**Six-axis palletizing robot arm, with floor pedestal and vacuum gripper**

**Who needs it, and why**
- Packing halls that stack shoe cartons by hand. They run the cells themselves, and their own fitters repair them.
- Volume: 1,000 a year.

**What it must do**
- Carry a 6 kg carton, not counting the gripper, held by its closed top. The smallest top is 250 x 250 mm.
- Reach 1,440 mm from the swivel axis to the wrist centre.
- Grip carton tops from 300 to 1,500 mm above the floor, with the carton 900 mm from the arm's centre and turned any way.
- Swivel at least ±150°; twist the carton at least ±300°.
- Top speeds, from swivel to twist: 220, 200, 220, 410, 410 and 610°/s.
- Return to a taught point within ±0.5 mm.
- Keep its pose and the carton in a power cut.
- Have end stops on the first three axes that hold full drive torque.

**What it must fit**
- Tool face to ISO 9409-1-40-4-M6.
- Our cabinet: three-phase 200 V, 1.5 kW on average. One power and one encoder cable, each with a size 10 B connector, and a 24 V signal lead for the gripper with an M14 plug.
- Air at 6 bar through an 8 mm hose.
- A concrete floor; the foot stays within 550 x 500 mm.
- The hall's lifting gear: the arm without pedestal and gripper weighs 150 kg at most.

**Where it works**
- Dry hall, 5 to 40 °C, cardboard dust, two shifts a day.
- No lubricant may reach the cartons.

**Service**
- Any motor can be changed, and any gear regreased, with the arm standing on its pedestal.
- Parts that wear can be reached without dismantling the joints.

---

**What the brief asks of the joints**

The cups' lips hold the carton 200 mm from the twist axis and 238 mm below the wrist centre, under a gripper of about 2 kg. I take its weight there; its true centre lies lower, which adds nothing while the flange points down.
- Twist, axis level: 6 x 9.81 x 0.20 = 11.8 N m, plus about 2.8 for the gripper: 14.6 N m.
- Bend: the carton's lever is √(200² + 238²) = 311 mm, so 18.3 N m, and about 23 with the gripper.
- Shoulder and elbow, stretched out: about 483 and 174 N m. These rest on estimated link masses.

**1. Put the shoulder in the middle of the stack**

With the flange down, carton tops from 300 to 1,500 mm put the wrist centre at 538 to 1,738 mm. The middle is 1,138, so the shoulder stands at 1,150: a 700 pedestal plus 450 of arm. On the floor without a pedestal, the shoulder would have to work almost wholly upward.

The links are 155 forward, 614 up the lower arm, then 200 up and 640 along the forearm. Stretched, that is 155 + 614 + √(640² + 200²) = 1,439.5 mm.

**2. Carry the lower arm on one side**

A forked lower arm needs a second bearing in line at each end and closes the side where the cables loop. I bolt a one-sided arm to the reducers' own main bearings. The elbow housing brings the forearm back to the middle plane. Motor and reducer then sit on opposite faces of one casting, bored in one holding.

**3. Choose reducers for lost motion, then motors for speed**

A planetary gearbox with 3 arcmin of play moves the wrist 1,440 x 0.00087 = 1.3 mm, which misses ±0.5. The first three axes get cycloidal reducers, taken at 80 % efficiency.

| Axis | Rated torque | Motor speed |
|---|---|---|
| Swivel, 1.5 kW | 7.16 x 80 x 0.8 = 458 N m | 220 x 80 / 6 = 2,933 of 3,000 rpm |
| Shoulder, 2 kW | 9.55 x 81 x 0.8 = 618.8 N m | 200 x 81 / 6 = 2,700 of 3,000 rpm |
| Elbow, 750 W | 2.39 x 126 x 0.8 = 240.9 N m | 220 x 126 / 6 = 4,620 of 6,000 rpm |

The swivel's motor at the shoulder would give only 464 N m against 483, so the shoulder has a longer motor in the same frame. The reducers are rated 784, 784 and 412 N m. Six M12 at 48 kN hold the shoulder by friction: 48,000 x 0.15 x 0.291 m = 2,100 N m, against a peak of 1,100.

**4. Keep the wrist narrow**

Motors on the bend axis would add 112 mm to each cheek and make the fork about 340 wide. I lay two 40 mm square motors crosswise in the forearm and drive by toothed belts under covers, which keeps it to 174. Strain-wave units are short and have crossed-roller bearings.
- Roll: a 40:64 spur pair and ratio 50 make 80, for 35 N m.
- Bend: ratio 80, for 25 N m against 23.
- Twist: a belt, a mitre pair and ratio 50, for 15.5 N m against 14.6. Bending also turns this train, so the controller compensates. The motor then reaches 5,152 of 6,000 rpm.

**5. Let lines cross the axes without twisting them**

The swivel's lines lie in a circular energy chain, where each bends on at least 5.4 of its diameters and must be rated for that. One sleeved trunk loops past shoulder and elbow, outside the joints, where a fitter can change it. Air and wrist leads go through the hollow roll axis and do twist there, by up to 180° each way; their life is to be tested.

At the twist, a lead clamped at both ends of the 131 mm hose tube would twist by 360° each way in that length, or 2,750°/m. A slip ring round the hose carries it instead, at 610 / 6 = 102 of its 250 rpm. A rotary elbow frees the hose.

**6. Hold the carton when power fails**

Four 38 mm cups at 0.7 bar hold 4 x 1,134 mm² x 0.07 = 318 N, against 59 N of weight. They span 188 x 198 mm. The vacuum valve is normally open, so the ejector keeps running without current, and a check valve covers a short loss of air. Every motor has a spring-applied brake.

Turning asks more of the cups: at 610°/s the carton pulls sideways with 6 x 0.20 x 10.65² = 136 N, while friction of 0.5 and the usual twofold margin allow (318 / 2 - 59) x 0.5 = 50 N. With a carton, I set the controller to at most 50 / 6 = 8.3 m/s² sideways, turns and stops together. Twist alone then reaches 370°/s, and the limit costs cycle time.

**7. Stop against metal, not screws**

Polyurethane buffers meet cast faces squarely, 2° past each working range. The shoulder's take 1,100 / 0.117 = 9.4 kN and the elbow's 412 / 0.098 = 4.2 kN.

The swivel's lug reaches 216 mm from the axis and covers about 340 mm² of its buffer, inside the screw heads. It presses with 1,000 / 0.196 = 5.1 kN, or 15 MPa, against 19 on the shoulder's buffers. A lug of 196 mm would cover only 150 mm² and press with 36 MPa, which is too much for polyurethane. The lug's root is 30 mm high and 22 wide, and sees 5,100 x 24 / (30 x 22² / 6) = 51 MPa; A356 in T6 yields at about 165. A rib behind it runs to the hub's seat, so that the turret's 10 mm wall needn't hold the lug alone.

**8. Light links on a stiff foot**

The links are A356. Iron is 2.7 times as dense, and changing only 12 kg of them to iron would use up the 20 kg in hand. The base doesn't move and carries the swivel stop, so it is cast iron.

The floor sees about 2,300 N m: 1,100 from the shoulder plus some 1.0 kN of inertia at 1.15 m. The 320 x 280 x 6 column has I = 89 x 10⁶ mm⁴ in its weaker direction, away from the hand hole. It tilts about 2.3 x 10⁶ x 640 / (210,000 x 89 x 10⁶) = 0.08 mrad, or 0.11 mm at full reach.

**9. Change the swivel motor from outside**

This motor sits in a well of the turret. A bolt draws its input gear onto the shaft from below. A 140 mm hand hole in the column and a 60 mm hole in the top plate reach that bolt. The motor then lifts off its gear and slides out to the rear.

**Making it, at 1,000 a year**
- Base and links: sand castings over cores, with 2° draft and 3 mm of stock on machined faces. The shoulder's two seats are finished in one holding, and so are the elbow's.
- Side and rear covers: gravity-die cast A356, 4 mm walls. Belt covers: die-cast A380, shallow and open to one side.
- Hub, caps, shafts and tool flange: turned; bearing seats and seal tracks ground where needed.
- Gears: 42CrMo4, teeth hobbed or milled, then induction hardened.
- Pedestal: S235 plates and box section, welded, then painted. Small plates: laser-cut.
- Gripper: aluminium plate and slotted profile, so that cups can be moved.
- Bought: motors, reducers, bearings, seals, belts, chain, slip ring, connectors and vacuum parts.

**Putting it together**
1. Fit buffers, swivel reducer and energy chain to the base.
2. Screw the hub under the turret, lower both, and fit the gear and motor. Bolt the base to the pedestal.
3. Add the shoulder drive, then the lower arm.
4. Bolt on the elbow housing with its reducer; add the elbow motor and roll drive.
5. Add the forearm; slide in the wrist body and fit the bend reducer from one side and the bevel cartridge from the other.
6. Fit the twist reducer, flange, wrist motors and belts.
7. Thread the harness, close the covers, grease the gears and mount the gripper.

**Check against the brief**
- 6 kg: met by calculation with the flange down, as in palletizing, where bend holds 14.6 of its 25 N m. A tall carton held tilted can exceed bend's rating. Suppliers must confirm the ratings.
- Smallest carton top: met, 188 x 198 mm over the cups.
- Reach: 1,439.5 mm, met to the nearest millimetre.
- Stack heights: met. The farthest point needs 1,126 mm from the shoulder, of 1,284.
- Swivel and twist: met, ±170° and ±360°.
- Speeds: met by calculation with the gripper empty; the swivel has only 2 % in hand. Missed with a carton: twist reaches 370 of 610°/s, and the swivel √(8.3 / 0.9) = 3.04 rad/s, or 174 of 220°/s, at 900 mm. The same limit can slow the other axes. Must the speeds hold loaded? Then the cups need more grip.
- ±0.5 mm: to be tested.
- Power cut: brakes and valve are provided; the shoulder's brake must hold 483 / 81 = 6.0 N m, which its supplier must confirm; holding time on leaky board is to be tested, and so is the cups' grip when the brakes alone stop a moving carton.
- End stops: not shown yet. The swivel's lug holds, at 51 of 165 MPa, but the supplier must state what pressure the buffers bear, and the lugs and blocks of shoulder and elbow must be worked out; all three are to be tested. After a crash at full speed, the buffers need renewal and the lugs, which are cast on, need inspection.
- Tool face, connectors, voltage and air: met, with four M6 on a 40 mm circle, two 10 B and one M14, 200 V motors and an 8 mm inlet.
- 1.5 kW average: to be tested. The motors' ratings add up to 4.75 kW, but they don't all work at once.
- Foot: met, 460 x 410 mm. Its anchors aren't chosen yet: with the arm over a corner, one of them sees about 2,300 / 0.53 = 4.3 kN, to be checked for your concrete.
- Arm mass: 130 kg by estimate, to be weighed.
- Hall, two shifts and clean cartons: seals shut in every gear train; life, leakage and the motors' heat at 40 °C are to be tested.
- Service: met for motors, belts, trunk and cups. Missed for the bend reducer, which is sealed and has no grease port, and for the roll and bevel seals and those built into the reducers, which come out only with their joints opened. The bend reducer must get a grease inlet and vent under its belt cover, which its supplier has to work out. The seals have no cheap cure: may they be changed with the joint opened? The energy chain lies under the turret; whether it can be changed through the base's rear opening is to be tested. Any link that can drop must be slung from the hall's lifting gear before its motor comes out, since the brake goes with it. The manual must say so and show where the slings go.

**Weak spots still open**
- Twist has 6 % of torque in hand with its axis level. Palletizing keeps the axis upright, where the carton's weight doesn't load it. The gripper must be weighed before level use is released.
- Near +160° the elbow loop tightens to an estimated 37 mm, so the trunk is a wear part there. That is under 4 diameters of its 10 mm leads: a wider loop or a lower elbow limit must be worked out.
- The hose elbow hangs 20 mm above the cups' lips, less when the stems spring in. A neighbouring carton under the flange can't stand much higher. The elbow must move up, or the stems grow longer.

The model that follows doesn't have the bend reducer's grease inlet and vent, nor the cures for the elbow loop and the hose elbow. They hold up its release, and so do the proof of the end stops and your answers on the seals and the loaded speeds.

design.py (build123d, millimetres) builds the pieces and their assembly, and ends with product, the parts list, where each made piece names the folder of its shop programs. Its other words: bodies: what moves as one, the first standing still; joins: how the copies of a body hold; joints: a tree, each at 0 in the pose drawn; couples: gears, screws, belts and cables; cables: drawn only; order: each copy with the way it comes from, and how far; show: about six seconds of the product at work; stands: false if it is held, hung or bolted down; mounted: what a wall, door or bench holds; yearly: how many are made in a year; spec: the ratings, loads, sizes and flows of such a product; drives: what moves each axis; tools: tool points with their payload; unit: two parts of one bought reducer or screw. Part 1 of 4:

FILE: design.py
"""Six-axis palletizing arm, 6 kg and 1440 mm, on its pedestal with a four-cup vacuum gripper.

Each link has its own frame: x forward, y to the robot's left, z up, with the lower arm upright and the forearm level.
"""
import math
from bisect import bisect
from collections import namedtuple
from functools import cache
from itertools import accumulate

from build123d import *


# ---------------------------------------------------------------- How sizes are written

def top(z, x=0, y=0):
    return Plane((x, y, z), (1, 0, 0), (0, 0, 1))


def under(z, x=0, y=0):
    return Plane((x, y, z), (1, 0, 0), (0, 0, -1))


def right(y, x=0, z=0):
    return Plane((x, y, z), (1, 0, 0), (0, -1, 0))


def left(y, x=0, z=0):
    return Plane((x, y, z), (1, 0, 0), (0, 1, 0))


def front(x, y=0, z=0):
    return Plane((x, y, z), (0, 1, 0), (1, 0, 0))


def back(x, y=0, z=0):
    return Plane((x, y, z), (0, -1, 0), (-1, 0, 0))


def polar(radius, angle, x=0, y=0):
    return x + radius * math.cos(math.radians(angle)), y + radius * math.sin(math.radians(angle))


def bolt_circle(d, count, start=None):
    return [polar(d / 2, (180 / count if start is None else start) + 360 * k / count) for k in range(count)]


def grid(xs, ys, angle=0):
    return [polar(y, angle + 90, *polar(x, angle)) for x in xs for y in ys]


def flipped(points):
    """A pattern as the opposite face sees it."""
    return [(x, -y) for x, y in points]


def corners(*points):
    """An outline is a ring of circles (x, y, r), anticlockwise, joined by tangents; r < 0 is hollow. This gives it from corners and their radii."""
    circles = []
    for k, (x, y, r) in enumerate(points):
        a, b = ((Vector(*p[:2]) - Vector(x, y)).normalized() for p in (points[k - 1], points[(k + 1) % len(points)]))
        centre = Vector(x, y) + (a + b) * (r / abs(a.cross(b).Z))
        circles.append((centre.X, centre.Y, math.copysign(r, b.cross(a).Z)))
    return circles


def oblong(x0, x1, y0, y1, r):
    return corners((x0, y0, r), (x1, y0, r), (x1, y1, r), (x0, y1, r))


def normals(outline):
    """The outward direction, in degrees, of the tangent that leaves each circle."""
    return [math.degrees(math.atan2(b[1] - a[1], b[0] - a[0]) - math.acos((a[2] - b[2]) / math.dist(a[:2], b[:2])))
            for a, b in zip(outline, outline[1:] + outline[:1])]


# A machined feature. Above its face: "face" and "pocket" (size is an outline), "spot" (a diameter).
# Below its face: "seat" (H7, with a lead-in), "bore", "drill", "ream", "tap" and "slot" (size is an outline).
Cut = namedtuple("Cut", "name kind face size depth at", defaults=[[(0, 0)]])

# ---------------------------------------------------------------- Sizes

DRAFT = 2
SLOPE = math.tan(math.radians(DRAFT))
STOCK = 3
LEAD_IN = 0.5
EDGE_BREAK, RIM_BREAK = 0.4, 0.25  # on cut edges that a hand meets, and on rims in a sloping skin; left off the solids
FIT = 0.03  # play of a pilot in a bored seat
PRESS = 0.02  # interference of dowels; inner rings have half as much (k5), and outer rings as much play
DOWEL_TRAVEL = 1  # each way along its slot
O_RING, O_RING_ROOM = 3, 2.4
PITCH = {3: 0.5, 4: 0.7, 5: 0.8, 6: 1, 8: 1.25, 10: 1.5, 12: 1.75, 14: 1, 16: 2, 18: 1.5}
CLEAR = {3: 3.4, 4: 4.5, 5: 5.5, 6: 6.6, 8: 9, 10: 11, 12: 13.5, 16: 18}
CAP_HEAD = {3: (5.5, 2.5), 4: (7, 3), 5: (8.5, 4), 6: (10, 5), 8: (13, 6), 10: (16, 8), 12: (18, 10), 16: (24, 14)}  # ISO 4762: head, key
WASHERS = {4: (4.3, 9, 0.8), 10: (10.5, 20, 2), 12: (13, 24, 2.5)}  # ISO 7089, 300 HV: bore, outside, thickness

PEDESTAL_H, SHOULDER_Z, SHOULDER_X, ARM_L, ELBOW_RISE, FOREARM_L, FLANGE_L = 700, 450, 155, 614, 200, 640, 100
SWIVEL, LEAN, RAISE = 20, -59.5, 2
SWIVEL_RANGE, SHOULDER_RANGE, ELBOW_RANGE, OVERRUN = (-170, 170), (-90, 155), (-85, 160), 2  # the buffers are met so far past each range
# Homing: a ground pin passes through two reamed holes at swivel 0, shoulder +100, elbow +140, roll 0 and twist 0, and a key lies in two slots at bend +90
SHOULDER_HOME, ELBOW_HOME, ARM_PIN, WRIST_PIN = 100, 140, 6, 4

# Servo motors with oil seal, brake and absolute encoder, in the usual frames; rpm is the rated and the highest speed.
# The main motor turns the swivel, and is ordered with a short shaft, to lift out of its well; the shoulder's has the same frame and a longer stack
Motor = namedtuple("Motor", "watts square flange pilot pilot_h circle screw shaft shaft_l stator brake encoder key grams rpm", defaults=[(3000, 6000)])
MAIN_MOTOR = Motor(1500, 130, 12, 110, 6, 145, 8, 22, 35, 96, 34, 35, 6, 7500, (2000, 3000))
SHOULDER_SERVO = MAIN_MOTOR._replace(watts=2000, stator=116, grams=8900)
ELBOW_MOTOR = Motor(750, 80, 8, 70, 3, 90, 6, 19, 35, 85, 36, 26, 6, 3100)
ROLL_MOTOR = Motor(200, 60, 6, 50, 3, 70, 4, 11, 30, 50, 27, 18, 0, 1200)
WRIST_MOTOR = Motor(150, 40, 5, 30, 2.5, 46, 3, 12, 8.5, 64, 28, 20, 0, 800)
STUB_D, STUB_L, STUB_KEY, STUB_SCREW = 8, 11.5, (10, 2), 3  # each pulley sits on a tapped stub with a DIN 6885 key, beyond its shaft's shoulder
KEY_SUNK, KEYWAY = 1.2, 1  # depths in shaft and hub

# Two-crank cycloidal reducers; lengths run from the flange's seat toward the output.
Cycloid = namedtuple("Cycloid", "d flange pilot pilot_h nose carrier out rear circle screw row step bolt bore grams")
MAIN_REDUCER = Cycloid(189, 24, 160, 15, 43, 145, 50, 26, 175, 8, 43, 28, 12, 26, 9300)
ELBOW_REDUCER = Cycloid(159, 14, 135, 12, 37, 118, 44, 21, 146, 6, 32, 23, 10, 22, 6300)
MAIN_RATIO, ELBOW_RATIO = 81, 126  # with the case held

# Strain-wave units with crossed-roller output bearings.
Wave = namedtuple("Wave", "d flange pilot pilot_h output out circle out_circle out_count screw shaft shaft_l hollow grams")
ROLL_REDUCER = Wave(110, 22, 90, 12, 84, 40, 100, 75, 12, 4, 38, 29, 29, 2000)
WRIST_REDUCER = Wave(80, 16, 64, 8, 64, 28, 72, 57, 8, 3, 25, 20, 19, 750)
BEND_REDUCER = WRIST_REDUCER._replace(shaft=WRIST_MOTOR.shaft, shaft_l=WRIST_MOTOR.shaft_l, hollow=0, grams=700)  # solid and sealed: it closes the wrist's gear room
FLAT = 0.5  # depth of the flat that a set screw bears on


def motor_holes(motor):
    return bolt_circle(motor.circle, 4)


def case_holes(reducer):
    return bolt_circle(reducer.circle, 16 if isinstance(reducer, Cycloid) else 12)


def carrier_holes(reducer, angle=0):
    return grid((-reducer.row, reducer.row), (-reducer.step, 0, reducer.step), angle)


def carrier_dowel(reducer, angle=0):
    return [polar(reducer.carrier / 2 - 9.5, angle)]


def dowel_holes(face, d, points, pressed=False):
    """Each takes half of a dowel that is two diameters long."""
    return Cut("dowel", "ream", face, d - PRESS if pressed else d + FIT, d if pressed else d + 1, points)


def dowel_slot(face, d, point, centre=(0, 0), depth=None):
    """For a dowel that only clocks the piece: the slot points at the pilot or dowel that centres it, so their distance may scatter."""
    origin = face.from_local_coords(point)
    outline = [(x, 0, (d + FIT) / 2) for x in (-DOWEL_TRAVEL, DOWEL_TRAVEL)]
    return Cut("dowel slot", "slot", Plane(origin, origin - face.from_local_coords(centre), face.z_dir), outline, depth or d + 1)


def output_holes(reducer):
    return bolt_circle(reducer.out_circle, reducer.out_count)


def reducer_seat(face, reducer):
    return [Cut("reducer seat", "seat", face, reducer.pilot, reducer.pilot_h + O_RING_ROOM),
            Cut("reducer screws", "tap", face, reducer.screw, 2 * reducer.screw + 2, case_holes(reducer))]


def motor_seat(face, motor):
    return [Cut("motor seat", "seat", face, motor.pilot, motor.pilot_h + O_RING_ROOM),
            Cut("motor screws", "tap", face, motor.screw, 2 * motor.screw, motor_holes(motor))]


def grease_port(face, at, depth):
    return [Cut("grease port", "tap", face, 8, 10, [at]), Cut("grease way", "drill", face, 5, depth, [at])]


# Pedestal, in the base's frame
TOP_PLATE, TOP_PLATE_T = oblong(-200, 200, -180, 180, 3), 40
FLOOR_PLATE, FLOOR_PLATE_T = oblong(-230, 230, -205, 205, 10), 20
ANCHORS, ANCHOR_HOLE = grid((-200, 200), (-175, 175)), 22
FLOOR_VENT = 120  # vents the weldment
COLUMN, COLUMN_WALL, COLUMN_R = (320, 280), 6, 14
COLUMN_L = PEDESTAL_H - TOP_PLATE_T - FLOOR_PLATE_T
SERVICE_HOLE = 60  # in the top plate, under the swivel's drain plug and draw bolt
HAND_HOLE = Cut("hand hole", "bore", left(COLUMN[1] / 2, 0, COLUMN_L - 110), 140, COLUMN_WALL + 1)  # to reach them while the arm stands
BASE_BOLTS, BASE_DOWELS = grid((-130, 130), (-130, 130)), grid([-170], (-135, 135))
TOP_PLATE_CUTS = [Cut("base bolts", "tap", top(0), 16, 28, BASE_BOLTS), Cut("dowels", "ream", top(0), 12 - PRESS, TOP_PLATE_T + 1, BASE_DOWELS)]

# Base
FOOT, FOOT_H, BASE_BOLT_Z = oblong(-190, 158, -158, 158, 22), 22, 20
BASE_R, BASE_H, BASE_WALL, BASE_FLOOR, BASE_PARTING = 156, 150, 7, 10, 12
BASE_REAR, BASE_BOX_W, BASE_BOX_Z, BASE_BLEND = -318, 112, (7, 146), 60
BASE_MOUTH = oblong(-92, 92, 24, 130, 10)
SWIVEL_SEAT = top(48)
DRAIN = 18  # the plugged hole under the swivel's input gear
SWIVEL_LUG, SWIVEL_LUG_TOP = (160, 216, 11), 184  # the turret's: root, tip and half width
SWIVEL_STOP, SWIVEL_STOP_TOP, SWIVEL_PIN = (178, 252), 164, (-230, 0)  # an iron wedge from one radius to the other, with a buffer on each flank
SWIVEL_BUFFER, SWIVEL_BUFFER_T, BUFFER_SCREWS = oblong(SWIVEL_STOP[0], SWIVEL_STOP[1] - 3, -6.5, 6.5, 2), 8, [(222, 0), (241, 0)]  # the screw heads lie beyond the lug's tip
STOP_FLANKS = [(side, top(BASE_H, *polar(side * (SWIVEL_LUG[2] + SWIVEL_BUFFER_T), angle + 90)).rotated((0, 0, angle)))
               for side, angle in ((1, SWIVEL_RANGE[1] + OVERRUN), (-1, SWIVEL_RANGE[0] - OVERRUN))]
SWIVEL_BUFFER_SEATS = [Plane(flank.offset((SWIVEL_STOP_TOP - BASE_H) / 2).origin, flank.x_dir, flank.y_dir * -side) for side, flank in STOP_FLANKS]
CHAIN_R, CHAIN_H, CHAIN_WALL, CHAIN_BEND = (105, 143), 24, 2, 52  # the energy chain round the swivel hub
CHAIN_START, CHAIN_FOLD, CHAIN_END = 155, 70, 200  # angles: its fixed end and fold on the base, its moving end on the turret
CHAIN_Z, CHAIN_SCREWS = BASE_FLOOR + CHAIN_H / 2 + CHAIN_BEND, [polar(r, CHAIN_START + 5) for r in (115, 133)]
CHAIN_LANES = {"arm power": (10, 135.5, -2.5), "swivel power": (8.5, 127.5, 5), "shoulder power": (8.5, 118.6, 5),  # diameter, radius, and how far inside the bend it lies
               "encoders": (10, 124, -4.5), "user wires": (6, 111, 4.5), "air": (8, 111.3, -3)}
PANEL, PANEL_T = back(BASE_REAR), 4
PANEL_SCREWS = grid((-100, 100), (20, 77, 134)) + grid([0], (16, 138))
SERVICE_PAD, BASE_EARTH = back(-108, 0, 25).rotated((0, 8, 0)), (-18, 0)  # reached through the rear box; its grease way opens under the reducer's O-ring
BASE_JIG_CUTS = [*grease_port(SERVICE_PAD, (0, 0), 38), Cut("earth screw", "tap", SERVICE_PAD, 4, 8, [BASE_EARTH]),
                 *(Cut("buffer screws", "tap", seat, 4, 7.5, BUFFER_SCREWS) for seat in SWIVEL_BUFFER_SEATS)]
SOLE_CUTS = [Cut("sole", "face", under(0), oblong(-195, 165, -165, 165, 5), STOCK + 1),
             Cut("bolt holes", "drill", under(0), CLEAR[16], FOOT_H + 2, BASE_BOLTS),
             Cut("dowel", "ream", under(0), 12 + FIT, FOOT_H + 2, BASE_DOWELS[1:]),
             dowel_slot(under(0), 12, *BASE_DOWELS, FOOT_H + 1),
             Cut("drain", "tap", under(0), DRAIN, BASE_FLOOR + 3),
             Cut("chain screws", "tap", under(0), 5, BASE_FLOOR + 2, flipped(CHAIN_SCREWS))]
BASE_CUTS = [Cut("stop", "face", top(SWIVEL_STOP_TOP), oblong(-260, -168, -30, 30, 5), STOCK + 1),
             Cut("rim", "spot", top(BASE_H), 2 * BASE_R, STOCK + 1),
             *(Cut("stop flank", "pocket", flank, oblong(163, 267, *sorted((0, -20 * side)), 9.5), SWIVEL_STOP_TOP - BASE_H + 1) for side, flank in STOP_FLANKS),
             Cut("homing pin", "ream", top(SWIVEL_STOP_TOP), ARM_PIN, 12, [SWIVEL_PIN]),
             Cut("bolt faces", "spot", top(BASE_BOLT_Z), 32, 4, BASE_BOLTS),
             Cut("reducer face", "spot", SWIVEL_SEAT, 206, STOCK + 1),
             *reducer_seat(SWIVEL_SEAT, MAIN_REDUCER),
             Cut("panel face", "face", PANEL, oblong(-118, 118, 0, 152, 5), STOCK + 1),
             Cut("panel screws", "tap", PANEL, 5, 9, PANEL_SCREWS)]

# Stops of shoulder and elbow: a lug on the lower arm's inner face carries two buffers, which meet cast blocks squarely
Stop = namedtuple("Stop", "z angle r y buffer stud limits")
SHOULDER_STOP, ELBOW_STOP = Stop(0, 122.5, 117, -56, 25, 8, SHOULDER_RANGE), Stop(ARM_L, 255.5, 98, -58.5, 20, 6, ELBOW_RANGE)
STOP_SPAN, STOP_FLOOR, BLOCK_ARC, BLOCK_Y = 22.5, -69.5, 17, -68  # span: from the lug's middle to a buffer's face, in degrees
SHOULDER_SIGHT, ELBOW_SIGHT = (121, 36), (98, 200)  # radius and angle of the homing holes in the lower arm's ears


def buffer_seats(stop):
    seats = []
    for side in (1, -1):
        angle = stop.angle + side * STOP_SPAN
        (x, z), (ahead_x, ahead_z) = polar(stop.r, angle, 0, stop.z), polar(side, angle + 90)
        seats.append(Plane((x, stop.y, z), (0, 1, 0), (ahead_x, 0, ahead_z)).offset(-stop.buffer))
    return seats


# Turret
SKIRT_Z, SWIVEL_MOTOR_Z, HUB_D = 154, 180, 165
HUB_SCREWS, HUB_DOWEL = bolt_circle(192, 12), [(-96, 0)]
CHAIN_BRACKET_SCREWS = ((115, 130), [-36])  # out from the axis, and back along the chain
DOME = [(SKIRT_Z - STOCK, -172, 172, -172, 172, 2, 0), (215, -173, 177, -172, 172, 2, 0), (258, -160, 170, -160, 160, 2, 0),
        (285, -112, 157, -141, 141, 2, 0), (303, -8, 138, -114, 114, 2.2, 0), (320, 33, 104, -90, 90, 2.4, 0), (330, 48, 78, -62, 62, 2.4, 0)]
DOME_ROOM = [(0, 140), (162, 140), (162, 235, 50), (118, 272, 20), (0, 272)]
CHEEK, CHEEK_W = [(SHOULDER_X, SHOULDER_Z, 116), (0, 368, -58), (30, 270, 30), (143, 184, 26)], 40
CHEEK_ROOM = corners((104, 215, 10), (172, 215, 10), (232, 345, 10), (155, 335, 90), (104, 345, 10))
WELL, WELL_Z = oblong(-260, 72, -70, 70, 12), (178, 349)
CABLE_BOX = corners((-197, 170, 24), (74, 170, 38), (74, 246, 24), (-2, 304, 24), (-197, 304, 24))
CABLE_BOX_FACE = right(-180)
CABLE_BOX_MOUTH = corners((-166, 197, 12), (54, 197, 18), (54, 238, 12), (-4, 282, 12), (-166, 282, 12))
BOX_SCREWS = [(-173, 290), (-118, 291), (-91, 291), (-17, 291), (62, 234), (-138, 187), (34, 187)]
TRUNK_D, TRUNK_Y = 32, -155
TRUNK_OUTLET = right(0, 36, 272).rotated((0, -30, 0))
SHOULDER_SEAT, SHOULDER_MOTOR_SEAT = right(-42, SHOULDER_X, SHOULDER_Z), left(42, SHOULDER_X, SHOULDER_Z)
TURRET_EAR, TURRET_EAR_Z = (-244, -170, 13), 168  # holds the homing pin: tip, root and half width
MAIN_VENT = (0, -70)
BRACKET_FACE, BRACKET_SCREWS = left(140, -45, 294), [(-14, 0), (14, 0)]
TURRET_CUTS = [Cut("skirt", "face", under(SKIRT_Z), oblong(-180, SWIVEL_LUG[1] + 4, -180, 180, 5), STOCK + 1),
               Cut("hub seat", "seat", under(SKIRT_Z), HUB_D, SWIVEL_MOTOR_Z - SKIRT_Z + 1),
               Cut("hub screws", "tap", under(SKIRT_Z), 8, 14, HUB_SCREWS),
               dowel_holes(under(SKIRT_Z), 8, HUB_DOWEL),
               Cut("chain bracket screws", "tap", under(SKIRT_Z), 5, 11, flipped(grid(*CHAIN_BRACKET_SCREWS, CHAIN_END))),
               Cut("swivel homing pin", "ream", under(TURRET_EAR_Z - 1), ARM_PIN, 13, [SWIVEL_PIN]),
               Cut("box face", "face", CABLE_BOX_FACE, oblong(-210, 80, 165, 310, 5), STOCK + 1),
               Cut("box screws", "tap", CABLE_BOX_FACE, 5, 10, BOX_SCREWS),
               Cut("lead way", "drill", right(-84), 25, 18, [(-125, 230), (-125, 262)]),
               Cut("reducer face", "spot", SHOULDER_SEAT, 204, STOCK + 1),
               *reducer_seat(SHOULDER_SEAT, MAIN_REDUCER),
               Cut("shoulder homing pin", "ream", right(BLOCK_Y, SHOULDER_X, SHOULDER_Z), ARM_PIN, 10, [polar(SHOULDER_SIGHT[0], SHOULDER_SIGHT[1] - SHOULDER_HOME)]),
               Cut("motor face", "spot", SHOULDER_MOTOR_SEAT, 184, STOCK + 1),
               *motor_seat(SHOULDER_MOTOR_SEAT, MAIN_MOTOR),
               *grease_port(SHOULDER_MOTOR_SEAT, MAIN_VENT, 34),
               Cut("bracket face", "pocket", BRACKET_FACE, oblong(-38, 38, -22, 14, 10), STOCK + 2),
               Cut("bracket screws", "tap", BRACKET_FACE, 5, 10, BRACKET_SCREWS)]

# Lower arm: z along it, rear and front edge, outer and inner side, fullness, parting
ARM_PARTING, ARM_INNER, ARM_SEAT_Y, SCOOP_Y, ARM_WALL = -112, -72, -92, -125, 8
SHOULDER_HUB_R, ELBOW_HUB_R = 103, 79
ARM_ROWS = [(*row, ARM_PARTING) for row in [
    (-SHOULDER_HUB_R, -103, 103, -134, -72, (6, 5)), (10, -103, 102, -138, -72, (6, 4.5)), (70, -103, 85, -160, -72, (5, 3.4)),
    (135, -106, 62, -183, -73, (4, 3)), (204, -108, 43, -192, -77, (3.5, 3)), (277, -108, 32, -194, -80, (3.5, 3)),
    (355, -104, 29, -194, -80, (3.5, 3)), (420, -100, 33, -191, -78, (3.5, 3)), (478, -95, 45, -183, -75, (4, 3)),
    (540, -88, 64, -160, -72, (5, 3.4)), (604, -80, 78, -137, -72, (6, 4.5)), (ARM_L + ELBOW_HUB_R, -79, 79, -133, -72, (6, 5))]]
ARM_ROOM = [(110, -105, 70, -175, -73, (4, 3), ARM_PARTING), *ARM_ROWS[4:9], (532, -89, 61, -164, -73, (4, 3), ARM_PARTING)]
SCOOPS = [[(0, 0, 92), (-28, 133, 41)], [(-1, ARM_L, 69), (-30, 494, 38)]]
SCOOP_FLOORS = (142, 484)  # where the floors end and the trunk dives in
SHOULDER_ROWS, ELBOW_ROWS = 19, -6  # angles of the carriers' bolt rows
ARM_HUBS = [(0, MAIN_REDUCER, SHOULDER_ROWS, polar(66, -66)), (ARM_L, ELBOW_REDUCER, ELBOW_ROWS, polar(47, 95))]
HUB_RECESS = {MAIN_REDUCER: MAIN_REDUCER.d + 3, ELBOW_REDUCER: 148}  # round the shoulder reducer's screws and the elbow reducer's nose
ARM_EARS = [(right(0).rotated((0, -SHOULDER_SIGHT[1], 0)), oblong(98, 135, -17, 17, 6)), (right(0, 0, ARM_L).rotated((0, -ELBOW_SIGHT[1], 0)), oblong(76, 116, -20, 20, 6))]
CLIP_SCREWS, CLIP_ANGLES, CLIP_EYE, CLIP_T = [(8, 108), (-7, 498)], (12, 25), (-26, 0, 22), 1.5
ARM_SOCKETS, ARM_SOCKET_Y = [(-56, 412), (-12, 409), (-51, 204), (-4, 206)], -185  # tapped for the user's brackets


def washer_floor(z, reducer):
    return right(SCOOP_Y + reducer.bolt + 1 + WASHERS[reducer.bolt][2], 0, z)


def arm_hub_cuts(z, reducer, angle, grease):
    inner, outer, bolts = left(ARM_SEAT_Y + 5, 0, z), right(SCOOP_Y, 0, z), carrier_holes(reducer, angle)
    return [Cut("hub recess", "spot", inner, HUB_RECESS[reducer], 18),
            Cut("carrier seat", "seat", inner, reducer.carrier, 5),
            dowel_slot(left(ARM_SEAT_Y, 0, z), 8, *flipped(carrier_dowel(reducer, angle))),
            Cut("grease channel", "pocket", right(ARM_SEAT_Y, 0, z).rotated((0, -math.degrees(math.atan2(grease[1], grease[0])), 0)).offset(3).reverse(),
                oblong(-5, math.hypot(*grease) + 4, -5, 5, 4.5), 3),
            Cut("bolt heads", "spot", washer_floor(z, reducer), WASHERS[reducer.bolt][1] + 1, reducer.bolt + 5, bolts),
            Cut("carrier bolts", "drill", washer_floor(z, reducer), CLEAR[reducer.bolt], 24, bolts),
            Cut("nipple face", "spot", outer.offset(-1), 16, 2, [grease]),
            *grease_port(outer.offset(-1), grease, 34)]


ARM_CUTS = [*arm_hub_cuts(*ARM_HUBS[0]), *arm_hub_cuts(*ARM_HUBS[1]),
            *(Cut("buffer seat", "pocket", Plane((seat.origin.X, STOP_FLOOR, seat.origin.Z), seat.z_dir, (0, 1, 0)), oblong(0, 20, -32, 32, 9.5), stop.buffer + 3)
              for stop in (SHOULDER_STOP, ELBOW_STOP) for seat in buffer_seats(stop)),
            Cut("homing pins", "ream", left(ARM_INNER), ARM_PIN, 46, flipped([polar(*SHOULDER_SIGHT), polar(*ELBOW_SIGHT, 0, ARM_L)])),
            Cut("clip screws", "tap", right(SCOOP_Y), 6, 15, CLIP_SCREWS),
            Cut("socket faces", "spot", right(ARM_SOCKET_Y), 14, 9, ARM_SOCKETS),
            Cut("sockets", "tap", right(ARM_SOCKET_Y), 6, 12, ARM_SOCKETS)]
ARM_JIG_CUTS = [Cut("buffer", "tap", seat, stop.stud, 1.5 * stop.stud + 2) for stop in (SHOULDER_STOP, ELBOW_STOP) for seat in buffer_seats(stop)]

# Elbow housing: x along the head, bottom and top, left and right side, fullness, parting
STRUT, STRUT_W = [(0, 0, 82), (52, -20, 60), (240, 132, 22), (140, 160, 22), (70, 126, -30), (20, 66, 30)], 44
STRUT_ROOM = corners((100, -40, 8), (235, 110, 8), (180, 116, 8), (176, 160, 8), (125, 160, 8), (106, 88, 20), (52, 80, 8), (88, 30, 60))
HEAD_REAR, NOSE_X, NOSE_R = 80, 268, 76
HEAD = [(HEAD_REAR - STOCK, 149, 251, -98, 60, 5, 0), (122, 127, 273, -98, 68, 4, 0), (185, 124, 276, -96, 72, 3.4, 0),
        (238, 124, 276, -NOSE_R, NOSE_R, 2, 0), (NOSE_X + STOCK, 124, 276, -NOSE_R, NOSE_R, 2, 0)]
HEAD_ROOM = [(94, 152, 248, -89, 54, 5, 0), (125, 136, 264, -89, 59, 4, 0), (188, 134, 266, -87, 62, 3.4, 0)]
HEAD_MOUTH = oblong(-86, 46, -37, 37, 12)
REAR_FACE, REAR_SCREWS = back(HEAD_REAR, 0, ELBOW_RISE), grid((-58, 20), (-43.5, 43.5))
SIDE_COVER = corners((62, 134, 9), (102, 93, 9), (131, 121, 20), (243, 124, 34), (243, 275, 34), (96, 275, 38), (92, 164, 30))
SIDE_FACE, SIDE_WINDOW = right(-80), oblong(116, 184, 146, 251, 18)
SIDE_SCREWS = [(230, 222), (230, 180), (176, 135), (140, 262), (106, 190)]
ELBOW_JUNCTION, JUNCTION_SCREWS = right(-80, 203, 200).rotated((0, 90, 0)), [(-36, 0), (36, 0)]
SHELF, SHELF_FACE, SHELF_SCREWS = oblong(-46, 24, 30, 102, 6), top(99, -11), grid((-22, 22), (-20, 20))
ELBOW_SEAT, ELBOW_MOTOR_SEAT, ELBOW_VENT = right(-48), left(45), (0, -48)
ELBOW_BELLY_R = STRUT[0][2] - 8  # the greased room between the two seats
STRUT_SLANT = normals(STRUT)[1]
BREATHER = Plane(right(0, *STRUT[1][:2]).rotated((0, -STRUT_SLANT, 0)).location * front(STRUT[1][2], 44).location)
GROMMET_FACE = left(STRUT_W, 135, 55)
ROLL_MODULE, ROLL_TEETH = 1, (40, 64)
ROLL_SEAT, NOSE = front(200, 0, ELBOW_RISE), front(NOSE_X, 0, ELBOW_RISE)
ROLL_MOTOR_SEAT, BULKHEAD_T = back(160, ROLL_MODULE * sum(ROLL_TEETH) / 2, ELBOW_RISE), 8
ROLL_BEARING, ROLL_SEAL = (90, 115, 13), (95, 120, 12)  # 6818 and DIN 3760
GEAR_CASE, GEAR_ROOM = oblong(-49, 100, -67, 85, 4), oblong(-41, 79, -58, 58, 30)  # the spur pair's greased room in front of the bulkhead
TUBE_SEAL_SEAT, TUBE_SEAL = back(ROLL_MOTOR_SEAT.origin.X, 0, ELBOW_RISE), (25, 35, 5)
ROLL_PORTS, ROLL_INLET, ROLL_VENT = left(92, 178, ELBOW_RISE), (0, 14), (0, -20)
ROLL_PIN, ROLL_DOWEL, FLOAT = [(0, -67)], [(0, -30)], 1  # float: end play each way of a bearing beside a reducer's crossed rollers
HOUSING_CUTS = [Cut("side face", "face", SIDE_FACE, oblong(58, 248, 88, 280, 5), STOCK + 1),
                Cut("side screws", "tap", SIDE_FACE, 5, 10, SIDE_SCREWS),
                Cut("junction screws", "tap", ELBOW_JUNCTION, 5, 10, JUNCTION_SCREWS),
                Cut("reducer face", "spot", ELBOW_SEAT, ELBOW_REDUCER.d + 6, STOCK + 1),
                *reducer_seat(ELBOW_SEAT, ELBOW_REDUCER),
                Cut("elbow homing pin", "ream", right(BLOCK_Y), ARM_PIN, 10, [polar(ELBOW_SIGHT[0], ELBOW_SIGHT[1] - ELBOW_HOME)]),
                Cut("motor face", "spot", ELBOW_MOTOR_SEAT, 124, STOCK + 1),
                *motor_seat(ELBOW_MOTOR_SEAT, ELBOW_MOTOR),
                *grease_port(ELBOW_MOTOR_SEAT, ELBOW_VENT, 26),
                Cut("lead way", "drill", GROMMET_FACE, 22, 10),
                Cut("port faces", "spot", ROLL_PORTS, 16, 6, [ROLL_INLET, ROLL_VENT]),
                Cut("roll grease inlet and vent", "tap", ROLL_PORTS, 8, 16, [ROLL_INLET, ROLL_VENT]),
                Cut("nose", "face", NOSE, oblong(-82, 82, -82, 82, 5), STOCK + 1),
                Cut("reducer room", "bore", NOSE, ROLL_REDUCER.d + 1.5, NOSE_X - ROLL_SEAT.origin.X),
                Cut("seal seat", "seat", NOSE, ROLL_SEAL[1], ROLL_SEAL[2]),
                Cut("bearing seat", "seat", NOSE.offset(-ROLL_SEAL[2]), ROLL_BEARING[1] + PRESS, ROLL_BEARING[2] + 2 * FLOAT),
                Cut("roll reducer seat", "seat", ROLL_SEAT, ROLL_REDUCER.pilot, ROLL_REDUCER.pilot_h + 1),
                Cut("roll reducer screws", "tap", ROLL_SEAT, 4, 14, case_holes(ROLL_REDUCER)),
                Cut("roll homing pin", "ream", NOSE, WRIST_PIN, 8, ROLL_PIN),
                Cut("rear face", "pocket", REAR_FACE, oblong(-104, 66, -54, 56, 12), STOCK + 6),
                Cut("rear screws", "tap", REAR_FACE, 4, 8, REAR_SCREWS),
                Cut("roll motor face", "pocket", ROLL_MOTOR_SEAT, oblong(-32, 74, -32, 32, 10), STOCK + 1),
                Cut("roll motor seat", "seat", ROLL_MOTOR_SEAT, ROLL_MOTOR.pilot, ROLL_MOTOR.pilot_h + O_RING_ROOM),
                Cut("pinion way", "bore", ROLL_MOTOR_SEAT, ROLL_MOTOR.pilot - 2 * O_RING, BULKHEAD_T + 1),
                Cut("tube seal seat", "seat", TUBE_SEAL_SEAT, *TUBE_SEAL[1:]),
                Cut("tube way", "bore", TUBE_SEAL_SEAT, TUBE_SEAL[0] + 4, BULKHEAD_T + 1),
                Cut("shaft room", "spot", ROLL_MOTOR_SEAT.offset(-ROLL_MOTOR.shaft_l - 2), 17, 7),
                Cut("roll motor screws", "tap", ROLL_MOTOR_SEAT, 4, BULKHEAD_T + 2, motor_holes(ROLL_MOTOR))]
SHELF_CUTS = [Cut("shelf", "pocket", SHELF_FACE, oblong(-42, 42, -40, 40, 10), STOCK + 1), Cut("shelf screws", "tap", SHELF_FACE, 6, 12, SHELF_SCREWS)]
BREATHER_CUTS = [Cut("breather", "tap", BREATHER, 8, 15)]

# Forearm, from the point of the roll axis that lies over the elbow
ROOT_X, ROOT_T, FORK_GAP, FORK_WALL_Y, FORK_Y, RIM = 270, 20, 50, 57, 76, 9
FOREARM_SIDE = [*corners((ROOT_X + 1, -14, 15), (324, -15, 20), (352, 10, 36), (410, 9, 110), (FOREARM_L, -60, 60), (FOREARM_L, 60, 60), (ROOT_X + 1, 108, 26))[:4],
                (FOREARM_L, 0, 60), (330, -292, 400), (ROOT_X + 27, 81, 26)]
ROOT = [(ROOT_X - STOCK, -75, 75, -75, 75, 2, 0), (280, -74, 74, -73, 73, 2, 0), (293, -62, 70, -68, 68, 2.6, 0), (311, -36, 66, -64, 64, 4, 0),
        (345, -10, 62, -62, 62, 6, 0), (402, 8, 58, -60, 60, 6, 0)]
CHANNEL = corners((ROOT_X + ROOT_T + 2, -110, 6), (740, -110, 6), (740, 125, 6), (512, 125, 6), (505, 26, 30), (ROOT_X + ROOT_T + 2, 26, 4))
MOTOR_ROOM = corners((282, 32, 6), (499, 32, 24), (501, 74, 6), (380, 99, 200), (282, 100, 18))
LEAD_WINDOWS = [(297, 335), (356, 394)]
HANGER, HANGER_L = under(26, 472), 62
ROOT_SCREWS = grid((-24, 24), (-14, 0, 14))
COVER_SCREWS = [(279, 45), (306, -7), (388, 17), (494, -9), (600, -42), (692.5, 0), (600, 60), (494, 78), (388, 96), (310, 100)]
BELT_PITCH, BELT_W, BELT_T, BELT_Y, PITCH_LINE = 5, 9, 1.7, 67.5, 0.57  # HTD 5M
SMALL_TEETH, BEND_BELT, TWIST_BELT, BEND_BELT_ANGLE, TWIST_BELT_ANGLE = 20, 710, 550, 12, 14


def pulley_radius(teeth):
    return teeth * BELT_PITCH / (2 * math.pi) - PITCH_LINE


BEND_CENTRES, TWIST_CENTRES = ((belt - SMALL_TEETH * BELT_PITCH) / 2 for belt in (BEND_BELT, TWIST_BELT))
BEND_CHEEK, TWIST_CHEEK = left(FORK_WALL_Y, FOREARM_L), right(-FORK_WALL_Y, FOREARM_L)
BEND_MOTOR_SEAT = left(FORK_WALL_Y, *polar(BEND_CENTRES, 180 - BEND_BELT_ANGLE, FOREARM_L)).rotated((0, BEND_BELT_ANGLE, 0))
TWIST_MOTOR_SEAT = right(-FORK_WALL_Y, *polar(TWIST_CENTRES, 180 - TWIST_BELT_ANGLE, FOREARM_L)).rotated((0, TWIST_BELT_ANGLE, 0))
MOTOR_WINDOW, MOTOR_PLATE, MOTOR_PLATE_T = oblong(-30, 24, -23, 23, 6), oblong(-44, 38, -21, 21, 6), 3
MOTOR_PLATE_SCREWS, CAP_D, CAP_SCREWS = grid((-36, 30), (-12, 12)), 94, bolt_circle(87, 8)
ENCODER_WINDOW = 40  # in the wall opposite each motor


def rim_cuts(rim, screws):
    return [Cut("rim", "face", rim, oblong(262, 705, -112, 112, 5), STOCK + 1), Cut("cover screws", "tap", rim, 4, 8, screws)]


def fork_cuts(cheek, motor):
    return [Cut("cap face", "spot", cheek, CAP_D + 1, STOCK),
            Cut("cheek bore", "seat", cheek, WRIST_REDUCER.d, FORK_WALL_Y - FORK_GAP + 1),
            Cut("cap screws", "tap", cheek, 3, 9, CAP_SCREWS),
            Cut("motor plate face", "pocket", motor, oblong(-46, 42, -23.5, 23.5, 9), STOCK),
            Cut("motor plate screws", "tap", motor, 4, 9, MOTOR_PLATE_SCREWS)]


RIM_CUTS = rim_cuts(right(-FORK_Y), COVER_SCREWS) + rim_cuts(left(FORK_Y), flipped(COVER_SCREWS))
FORK_CUTS = [*fork_cuts(TWIST_CHEEK, TWIST_MOTOR_SEAT), *fork_cuts(BEND_CHEEK, BEND_MOTOR_SEAT),
             Cut("screw face", "pocket", under(22, ROOT_X + ROOT_T), oblong(0, 22, -42, 42, 10), 88),
             Cut("hose hanger", "tap", HANGER, 5, 8),
             Cut("homing key", "pocket", under(-55.5, FOREARM_L, FORK_GAP), oblong(-WRIST_PIN / 2, WRIST_PIN / 2, -10, 4, 1.9), 4)]
ROOT_CUTS = [Cut("root face", "face", back(ROOT_X), oblong(-80, 80, -80, 80, 5), STOCK + 1),
             Cut("shaft seat", "seat", back(ROOT_X), ROLL_SEAL[0], 4),
             Cut("cable way", "bore", back(ROOT_X + 4), 30, ROOT_T),
             Cut("root screws", "drill", back(ROOT_X + 4), CLEAR[6], ROOT_T, ROOT_SCREWS),
             dowel_holes(back(ROOT_X + 4), 6, ROLL_DOWEL),
             Cut("homing pin", "ream", back(ROOT_X), WRIST_PIN, ROOT_T + 3, ROLL_PIN)]

# Wrist body, from the wrist centre with the flange down
WRIST_R, WRIST_W, WRIST_NOSE = 52, 48, -89
WRIST_HEAD = [(WRIST_NOSE - STOCK, -66, 66, -47.5, 47.5, 2.5, 0), (-62, -66, 66, -47.5, 47.5, 2.5, 0), (-48, -55, 55, -47, 47, 2.8, 0), (-22, -44, 44, -45, 45, 3, 0)]
TWIST_SEAT, TWIST_SEAL = under(-56), (70, 85, 8)  # DIN 3760
BEND_OUTPUT, BEND_WEB = left(FORK_WALL_Y - WRIST_REDUCER.out), 5
BEVEL_SEAT, BEVEL_PILOT, BEVEL_SCREWS = right(-38), 66, bolt_circle(73, 6, 0)
SEAL_PLATE, SEAL_PLATE_T = oblong(-66, 66, -47.5, 47.5, 44), 4
SEAL_PLATE_SCREWS, TWIST_PIN = grid((-53, 53), (-14, 14)), [(-54, 0)]
HOSE_TUBE_Z, HOSE_SEAL = 37, (16, 22, 4)
WRIST_DRAIN = front(64.5, 0, -68)
WRIST_PLUGS = [(-17, 0), (17, 0)]
WRIST_CUTS = [Cut("left side", "face", left(WRIST_W), oblong(-56, 56, -56, 56, 5), STOCK + 1),
              Cut("reducer room", "bore", left(WRIST_W), WRIST_REDUCER.d + 3, 11),
              Cut("output seat", "seat", BEND_OUTPUT.offset(8), WRIST_REDUCER.output, 8),
              Cut("output screws", "drill", BEND_OUTPUT, CLEAR[3], BEND_WEB + 3, output_holes(WRIST_REDUCER)),
              Cut("right side", "face", right(-WRIST_W), oblong(-56, 56, -56, 56, 5), STOCK + 1),
              Cut("flange room", "bore", right(-WRIST_W), 81, 10),
              Cut("gear room", "bore", BEVEL_SEAT, 64, BEND_OUTPUT.origin.Y - BEND_WEB - BEVEL_SEAT.origin.Y),
              Cut("bevel housing seat", "seat", BEVEL_SEAT, BEVEL_PILOT, 7),
              Cut("bevel housing screws", "tap", BEVEL_SEAT, 3, 7, BEVEL_SCREWS),
              Cut("nose", "face", under(WRIST_NOSE), oblong(-70, 70, -52, 52, 5), STOCK + 1),
              Cut("twist reducer room", "bore", under(WRIST_NOSE), WRIST_REDUCER.d + 3, TWIST_SEAT.origin.Z - WRIST_NOSE),
              Cut("seal seat", "seat", under(WRIST_NOSE), TWIST_SEAL[1], TWIST_SEAL[2]),
              Cut("twist reducer seat", "seat", TWIST_SEAT, WRIST_REDUCER.pilot, WRIST_REDUCER.pilot_h + 1),
              Cut("gear way", "bore", TWIST_SEAT, 46, 38),
              Cut("twist reducer screws", "tap", TWIST_SEAT, 3, 7, case_holes(WRIST_REDUCER)),
              Cut("seal plate screws", "tap", under(WRIST_NOSE), 4, 8, SEAL_PLATE_SCREWS),
              Cut("twist homing pin", "ream", under(WRIST_NOSE), WRIST_PIN, 8, TWIST_PIN),
              Cut("bend homing key", "pocket", left(45, 0, -62), oblong(-WRIST_PIN / 2, WRIST_PIN / 2, -10, 10, 1.9), 4),
              Cut("drain face", "spot", WRIST_DRAIN, 12, 3),
              Cut("drain", "tap", WRIST_DRAIN, 6, 10),
              Cut("drain way", "drill", WRIST_DRAIN, 4, 25),
              Cut("hose groove", "pocket", top(HOSE_TUBE_Z), oblong(-60, 60, -12, 12, 10), WRIST_R - HOSE_TUBE_Z + 1),
              Cut("grease inlet and vent", "tap", top(HOSE_TUBE_Z), 6, 14, WRIST_PLUGS),
              Cut("hose tube", "ream", top(HOSE_TUBE_Z), HOSE_SEAL[0] + 0.1, 9)]

# Cast covers, each from the plane of its joint
COVER_WALL, COVER_STOCK = 4, 2
SIDE_COVER_H, REAR_COVER_H, BELT_COVER_H = 72, 21, 11
SPOUT = Plane((82, 114, 44), (1, -1, 0), (-1, -1, 0))
SIDE_COVER_CUTS = [Cut("joint face", "face", under(0), oblong(55, 250, -282, -86, 5), COVER_STOCK + 1),
                   Cut("screws", "drill", under(0), CLEAR[5], 34, flipped(SIDE_SCREWS)),
                   Cut("screw wells", "spot", top(32), 10, SIDE_COVER_H - 31, SIDE_SCREWS),
                   Cut("trunk way", "bore", SPOUT.offset(2), TRUNK_D + 4, 16)]
REAR_COVER = oblong(-96, 58, -50, 50, 22)
REAR_PORTS, ELBOW_NOSE, ELBOW_H = [(0, 0), (40, -24)], 22, 14  # the air elbows' mouths lie side by side, and a loop of hose joins them
REAR_SOCKET = (24, 24)
REAR_COVER_CUTS = [Cut("joint face", "face", under(0), oblong(-100, 62, -54, 54, 5), COVER_STOCK + 1),
                   Cut("screws", "drill", under(0), CLEAR[4], 16, flipped(REAR_SCREWS)),
                   Cut("screw wells", "spot", top(14), 8, 8, REAR_SCREWS),
                   Cut("port faces", "spot", top(REAR_COVER_H - 0.5), 22, 2, [*REAR_PORTS, REAR_SOCKET]),
                   Cut("air ports", "tap", top(REAR_COVER_H - 0.5), 14, 7, REAR_PORTS),
                   Cut("user socket", "tap", top(REAR_COVER_H - 0.5), 14, 7, [REAR_SOCKET])]


def belt_cover_cuts(screws):
    return [Cut("joint face", "face", under(0), oblong(265, 705, -112, 112, 5), COVER_STOCK + 1),
            Cut("screws", "drill", under(0), CLEAR[4], 6, flipped(screws)),
            Cut("screw notches", "spot", top(4), 11, BELT_COVER_H - 3, screws)]


RIGHT_COVER_CUTS, LEFT_COVER_CUTS = belt_cover_cuts(COVER_SCREWS), belt_cover_cuts(flipped(COVER_SCREWS))


# Turned pieces: profiles (r, z), and what is cut after the lathe

def sleeve(bore, d, z0, z1):
    return [(bore / 2, z0), (d / 2, z0), (d / 2, z1), (bore / 2, z1)]


def stepped(z0, outside, inside):
    """A profile from z0 up: (diameter, z where it ends) for the outside and for the bore."""
    def wall(steps):
        starts = [z0] + [z for _, z in steps]
        return [point for (d, z), start in zip(steps, starts) for point in ((d / 2, start), (d / 2, z))]
    return wall(outside) + wall(inside)[::-1]


def sunk_screws(z, height, grip, screw, points):
    return [Cut("counterbores", "spot", top(z), (CAP_HEAD[screw][0] if screw < 10 else WASHERS[screw][1]) + 1, height, points),
            Cut("screw holes", "drill", top(z), CLEAR[screw], grip + 1, points)]


def set_screw(z, d, bore, screw):
    return [Cut("set screw", "tap", front(d / 2, 0, z), screw, (d - bore) / 2 + 2)]


HUB_Z, HUB_FLANGE_Z, HUB_GRIP, SWIVEL_ROWS = SWIVEL_SEAT.origin.Z + MAIN_REDUCER.out, SKIRT_Z - 13, 24, 90
SWIVEL_VENT, HUB_SEAL_D = (-69.5, 0), 56  # the O-ring lies inside the ring of bolt wells
HUB_WAY = (-66.5, 0)  # the vent's lower half is set in from its plug, so that the gasket on the carrier's face runs all round it
HUB_PILOT = (HUB_D - FIT, SKIRT_Z, SWIVEL_MOTOR_Z)  # diameter and ends
HUB_CARRIER_SEAT, HUB_MOTOR_SEAT = (MAIN_REDUCER.carrier, HUB_Z - 5, HUB_Z), (MAIN_MOTOR.pilot, SWIVEL_MOTOR_Z - MAIN_MOTOR.pilot_h - 0.3, SWIVEL_MOTOR_Z)
SWIVEL_HUB = stepped(HUB_CARRIER_SEAT[1], [(160, HUB_FLANGE_Z), (212, SKIRT_Z), (HUB_PILOT[0], SWIVEL_MOTOR_Z)],
                     [(MAIN_REDUCER.carrier, HUB_Z), (46, SWIVEL_MOTOR_Z - MAIN_MOTOR.pilot_h - O_RING_ROOM),
                      (HUB_SEAL_D, HUB_MOTOR_SEAT[1]), (MAIN_MOTOR.pilot, SWIVEL_MOTOR_Z)])
SWIVEL_HUB_CUTS = [*sunk_screws(HUB_Z + HUB_GRIP, SWIVEL_MOTOR_Z - HUB_Z - HUB_GRIP, HUB_GRIP, MAIN_REDUCER.bolt, carrier_holes(MAIN_REDUCER, SWIVEL_ROWS)),
                   Cut("flange holes", "drill", top(SKIRT_Z), CLEAR[8], 14, HUB_SCREWS),
                   Cut("motor screws", "tap", top(SWIVEL_MOTOR_Z), MAIN_MOTOR.screw, 16, motor_holes(MAIN_MOTOR)),
                   *grease_port(top(SWIVEL_MOTOR_Z), SWIVEL_VENT, 42),
                   dowel_holes(top(SKIRT_Z), 8, HUB_DOWEL, pressed=True),
                   Cut("grease way", "drill", under(HUB_Z), 5.5, 45, [HUB_WAY]),
                   Cut("grease channel", "pocket", under(HUB_Z + 3), oblong(HUB_WAY[0] - 1.5, -17, -4, 4, 3.5), 3),
                   dowel_slot(under(HUB_Z), 8, *flipped(carrier_dowel(MAIN_REDUCER, SWIVEL_ROWS)))]

ROLL_SHAFT_L, ROLL_SHAFT_GRIP, CABLE_TUBE, CABLE_TUBE_Z = 34, 12, (TUBE_SEAL[0], 1.5, 114), 30
ROLL_JOURNALS = [(ROLL_BEARING[0] + PRESS / 2, 15), (ROLL_SEAL[0] - FIT, ROLL_SHAFT_L)]
ROLL_SHAFT = stepped(-3, ROLL_JOURNALS, [(ROLL_REDUCER.output, 0), (CABLE_TUBE[0] + 0.1, CABLE_TUBE_Z), (CABLE_TUBE[0] - 2 * CABLE_TUBE[1], ROLL_SHAFT_L)])
ROLL_SHAFT_CUTS = [*sunk_screws(ROLL_SHAFT_GRIP, ROLL_SHAFT_L - ROLL_SHAFT_GRIP, ROLL_SHAFT_GRIP, 4, output_holes(ROLL_REDUCER)),
                   Cut("forearm screws", "tap", top(ROLL_SHAFT_L), 6, 12, ROOT_SCREWS),
                   dowel_holes(top(ROLL_SHAFT_L), 6, ROLL_DOWEL, pressed=True)]
BACKLASH, PRESSURE_ANGLE, ROLL_FACE_W = 0.08, 20, 8
ROLL_PINION_BORE, ROLL_GEAR_BORE = (ROLL_MOTOR.shaft, -7.5, ROLL_FACE_W + 1), (ROLL_REDUCER.shaft, 0, 16)  # diameter and ends
ROLL_PINION = stepped(ROLL_PINION_BORE[1], [(22, 0), (ROLL_MODULE * (ROLL_TEETH[0] + 2), ROLL_FACE_W + 1)], [(ROLL_MOTOR.shaft, ROLL_FACE_W + 1)])
ROLL_GEAR = stepped(0, [(ROLL_MODULE * (ROLL_TEETH[1] + 2), ROLL_FACE_W), (52, ROLL_GEAR_BORE[2])], [(ROLL_REDUCER.shaft, ROLL_GEAR_BORE[2])])

ROLL_PINION_CUTS, ROLL_GEAR_CUTS = set_screw(-3.75, 22, ROLL_MOTOR.shaft, 4), set_screw(12, 52, ROLL_REDUCER.shaft, 4)

CAP_T, CHEEK_BEARING, BEVEL_BEARING, BEVEL_SEAL, BEVEL_SPAN = 7, (35, 47, 7), (12, 24, 6), (12, 20, 4), 14  # 6807 and 6901
BEND_CAP = sleeve(WRIST_REDUCER.pilot, CAP_D, 0, CAP_T)
BEARING_CAP = stepped(-6, [(WRIST_REDUCER.d - 0.07, 0), (CAP_D, CAP_T)], [(CHEEK_BEARING[1] + PRESS, 4 + FLOAT), (43, CAP_T)])
BEARING_CAP_CUTS = [Cut("screw holes", "drill", top(CAP_T), CLEAR[3], CAP_T + 1, CAP_SCREWS)]
BEND_CAP_CUTS = [*BEARING_CAP_CUTS, Cut("reducer screws", "tap", top(CAP_T), 3, CAP_T + 1.5, case_holes(WRIST_REDUCER))]
CHEEK_SHOULDER, BEVEL_LIP, BEVEL_HOUSING_L = 16, 25, 27
CHEEK_JOURNAL = (CHEEK_BEARING[0] + PRESS / 2, CHEEK_SHOULDER, BEVEL_HOUSING_L)
BEVEL_HOUSING = stepped(-6, [(BEVEL_PILOT - FIT, 0), (79.5, 6), (38.5, CHEEK_SHOULDER), (CHEEK_JOURNAL[0], BEVEL_HOUSING_L)],
                        [(BEVEL_BEARING[1] + PRESS, BEVEL_SPAN + BEVEL_BEARING[2]), (BEVEL_SEAL[1], BEVEL_LIP), (17, BEVEL_HOUSING_L)])
BEVEL_HOUSING_CUTS = [Cut("screw holes", "drill", top(6), CLEAR[3], 7, BEVEL_SCREWS)]
SPACER_SCREW_Z, SPACER_D = 11, BEVEL_BEARING[1] - 0.2
SPACER_SCREW_CUTS = set_screw(SPACER_SCREW_Z, 38.5, BEVEL_BEARING[1], 4)  # locks the spacer, and so the bevel shaft, both ways
BEARING_SPACER = sleeve(20, SPACER_D, 0.3, BEVEL_SPAN)  # a little short, so that the inboard bearing floats
PULLEY_FLANGE_T, COLLAR_Z = 2, -BEVEL_SEAT.origin.Y
BEVEL_STUB = top(BELT_Y - PULLEY_FLANGE_T)
BEVEL_END, BEVEL_JOURNAL = BEVEL_STUB.origin.Z + STUB_L, BEVEL_BEARING[0] + PRESS / 2
BEVEL_SHAFT = stepped(18, [(BEVEL_JOURNAL, COLLAR_Z), (14.5, COLLAR_Z + BEVEL_SPAN), (BEVEL_JOURNAL, BEVEL_STUB.origin.Z), (STUB_D - 0.02, BEVEL_END)], [(0, BEVEL_END)])
BEVEL_JOURNALS = [(BEVEL_JOURNAL, BEVEL_SHAFT[0][1], COLLAR_Z), (BEVEL_JOURNAL, COLLAR_Z + BEVEL_SPAN, BEVEL_STUB.origin.Z)]  # diameter and ends
BEVEL_TRACK = (COLLAR_Z + BEVEL_LIP - BEVEL_SEAL[2], COLLAR_Z + BEVEL_LIP)  # under the lip seal
KEY_SEAT = front(STUB_D / 2 - KEY_SUNK, 0, STUB_L / 2).location
BEVEL_SHAFT_CUTS = [Cut("flat", "pocket", front(BEVEL_BEARING[0] / 2 - FLAT, 0, 27), oblong(-9, 9, -3.2, 3.2, 3.1), FLAT + 0.5),
                    Cut("key seat", "pocket", Plane(BEVEL_STUB.location * KEY_SEAT), oblong(-STUB_KEY[1] / 2, STUB_KEY[1] / 2, -STUB_KEY[0] / 2, STUB_L / 2 + 2, 0.95), KEY_SUNK + 0.3)]
BEVEL_END_CUTS = [Cut("pulley screw", "tap", top(BEVEL_END), STUB_SCREW, 8)]
HOSE_TUBE_L, HOSE_BORE = 131, 14
HOSE_TUBE = stepped(-HOSE_TUBE_L, [(HOSE_SEAL[0], 0), (19, 1.5)], [(HOSE_BORE, 1.5)])  # it hangs by its collar
NOTCH_W, NOTCH_H = 5, 3  # for the slip ring's dogs and tab; the tube's lie beyond its seal
HOSE_TUBE_CUTS = [Cut("dog notches", "pocket", under(NOTCH_H - HOSE_TUBE_L), oblong(-13, 13, -NOTCH_W / 2, NOTCH_W / 2, 2.2), NOTCH_H)]

MITRE_MODULE, MITRE_TEETH, MITRE_FACE = 2, 20, 7
MITRE_R = MITRE_MODULE * MITRE_TEETH / 2
MITRE_TOE = 1 - MITRE_FACE / math.hypot(MITRE_R, MITRE_R)
MITRE_TIP = polar(MITRE_MODULE, -45, MITRE_R, MITRE_R)
MITRE_TOE_TIP = (MITRE_TIP[0] * MITRE_TOE, MITRE_TIP[1] * MITRE_TOE)
MITRE_CROWN = [(sum(MITRE_TOE_TIP) - 17, 17), MITRE_TOE_TIP, MITRE_TIP, (17, 2 * MITRE_R - 17)]
MITRE_BORE_R, MITRE_TEETH_Z = (BEVEL_BEARING[0] + FIT) / 2, (MITRE_TOE_TIP[1], MITRE_CROWN[-1][1])
MITRE_PINION = [(MITRE_BORE_R, 17), *MITRE_CROWN, (13, 23), (13, 31), (7.5, 31), (7.5, 32), (MITRE_BORE_R, 32)]
MITRE_GEAR = [(9.5, 17), *MITRE_CROWN, (17, 47), (12.5, 47), (12.5, 36), (9.5, 36)]
MITRE_PINION_BORE, MITRE_GEAR_BORE = (2 * MITRE_BORE_R, MITRE_PINION[0][1], MITRE_PINION[-1][1]), (WRIST_REDUCER.shaft, MITRE_GEAR[-2][1], MITRE_GEAR[-3][1])
MITRE_PINION_CUTS, MITRE_GEAR_CUTS = set_screw(27, 26, BEVEL_BEARING[0], 4), set_screw(42, 34, WRIST_REDUCER.shaft, 4)

GROOVE_W, GROOVE_DEPTH, PULLEY_W = 3.2, 2.2, BELT_W + 1
SMALL_D = 2 * pulley_radius(SMALL_TEETH)
TOOTH_TIP_R, TOOTH_LAND = 0.5, 0.45  # HTD 5M: each groove flares from its round root to rounded tips
GROOVE_SIDE = [(SMALL_D / 2 + 3, 5, 3), (*polar(SMALL_D / 2 - TOOTH_TIP_R, 180 / SMALL_TEETH - math.degrees(TOOTH_LAND / SMALL_D)), -TOOTH_TIP_R)]  # run-out and tip
GROOVE = [*GROOVE_SIDE, (SMALL_D / 2 - GROOVE_DEPTH + GROOVE_W / 2, 0, GROOVE_W / 2), *((x, -y, r) for x, y, r in GROOVE_SIDE[::-1])]
SMALL_PULLEY = stepped(-PULLEY_FLANGE_T, [(SMALL_D + 4, 0), (SMALL_D, PULLEY_W)], [(STUB_D, PULLEY_W)])

# Tool face to ISO 9409-1-40-4-M6
FLANGE_T, FLANGE_PILOT, FLANGE_BORE, TOOL_SCREWS, TOOL_DOWEL = 16, 50, 25, bolt_circle(40, 4), (20, 0)
TOOL_FLANGE = stepped(-3, [(TWIST_SEAL[0] - FIT, 10), (FLANGE_PILOT - FIT, FLANGE_T)],
                      [(WRIST_REDUCER.output, 0), (WRIST_REDUCER.hollow, 2), (HOSE_SEAL[1], 10), (FLANGE_BORE, FLANGE_T)])
TOOL_FLANGE_CUTS = [*sunk_screws(5, 5, 5, 3, output_holes(WRIST_REDUCER)),
                    Cut("tool screws", "tap", top(FLANGE_T), 6, 10, TOOL_SCREWS),
                    Cut("dowel", "ream", top(FLANGE_T), 6 - PRESS, 7, [TOOL_DOWEL])]

# Gripper, from the tool face
PLATE_TOP, PLATE_T, RAIL, RAIL_X, RAIL_Y, CROSSBAR_X, CUP_X = -22, 6, 20, (62, 335), 80, 325, (125, 275)
RAIL_TOP = PLATE_TOP - PLATE_T
HOLDER_T, PLATE_DOWELS = 8, [(0, -24), (0, 24)]
HOLDER_Z, STEM_L, STEM_PORT, CUP_D, CUP_H = RAIL_TOP - RAIL - HOLDER_T, 64, -6, 38, 18
# A slip ring round the hose lies in the adapter: its case turns with the hand by a tab, and two dogs hold its sleeve to the hose tube
SLIP_BORE, SLIP_D, SLIP_L, SLIP_NOSE, SLIP_TAB = 10, 30, 19, 5, 3
SLIP_PLAY = 0.4  # at case, sleeve, tab and dogs, so that it floats and its bearings carry no load
SLIP_SLEEVE, TUBE_END_Z = HOSE_BORE - SLIP_PLAY, FLANGE_L + HOSE_TUBE_Z - HOSE_TUBE_L
SLIP_IN, SLIP_OUT = (0, -5.4, TUBE_END_Z + 6), (8.5, 0, -SLIP_L)  # where the leads leave the sleeve and the case
ADAPTER = stepped(PLATE_TOP, [(64, 5)], [(FLANGE_BORE, -SLIP_L), (SLIP_D + SLIP_PLAY, 0), (FLANGE_PILOT, 5)])
ADAPTER_CUTS = [Cut("screw holes", "drill", top(0), CLEAR[6], 1 - PLATE_TOP, TOOL_SCREWS), Cut("dowel", "ream", top(0), 6 + FIT, 7, [TOOL_DOWEL]),
                Cut("tab notch", "pocket", top(-NOTCH_H), oblong(-21, -10, -NOTCH_W / 2, NOTCH_W / 2, 2.2), NOTCH_H),
                dowel_holes(under(PLATE_TOP), 6, PLATE_DOWELS, pressed=True)]
GRIPPER_PLATE = corners((-62, -38, 12), (60, -38, 10), (60, -90, 6), (245, -90, 6), (245, 90, 6), (60, 90, 6), (60, 38, 10), (-62, 38, 12))
GRIPPER_WINDOWS = [oblong(80, 160, -26, 26, 12), oblong(178, 202, -11, 11, 6)]
RAIL_SCREWS, CUPS = grid((75, 225), (-RAIL_Y, RAIL_Y)), grid(CUP_X, (-RAIL_Y, RAIL_Y))
CUP_HOLDER, HOLDER_SCREWS = oblong(-32, 32, -10, 10, 3), [(-22, 0), (22, 0)]
CUP_HOLDER_CUTS = [Cut("stem", "tap", top(HOLDER_T), 8, HOLDER_T + 3), Cut("screw holes", "drill", top(HOLDER_T), CLEAR[4], HOLDER_T + 1, HOLDER_SCREWS)]
RAIL_SLOT = [(10, -9), (10, -3.1), (8.2, -3.1), (8.2, -5.5), (6.6, -5.5), (3.9, -2.8), (3.9, 2.8), (6.6, 5.5), (8.2, 5.5), (8.2, 3.1), (10, 3.1), (10, 9)]  # 20 x 20, slot 6
RAIL_SECTION, RAIL_BORE = [grid([x], [y], 90 * k)[0] for k in range(4) for x, y in RAIL_SLOT], 4.2
CROSSBAR_FACE, CROSSBAR_SCREWS = front(3.7), [(0, -RAIL_Y), (0, RAIL_Y)]
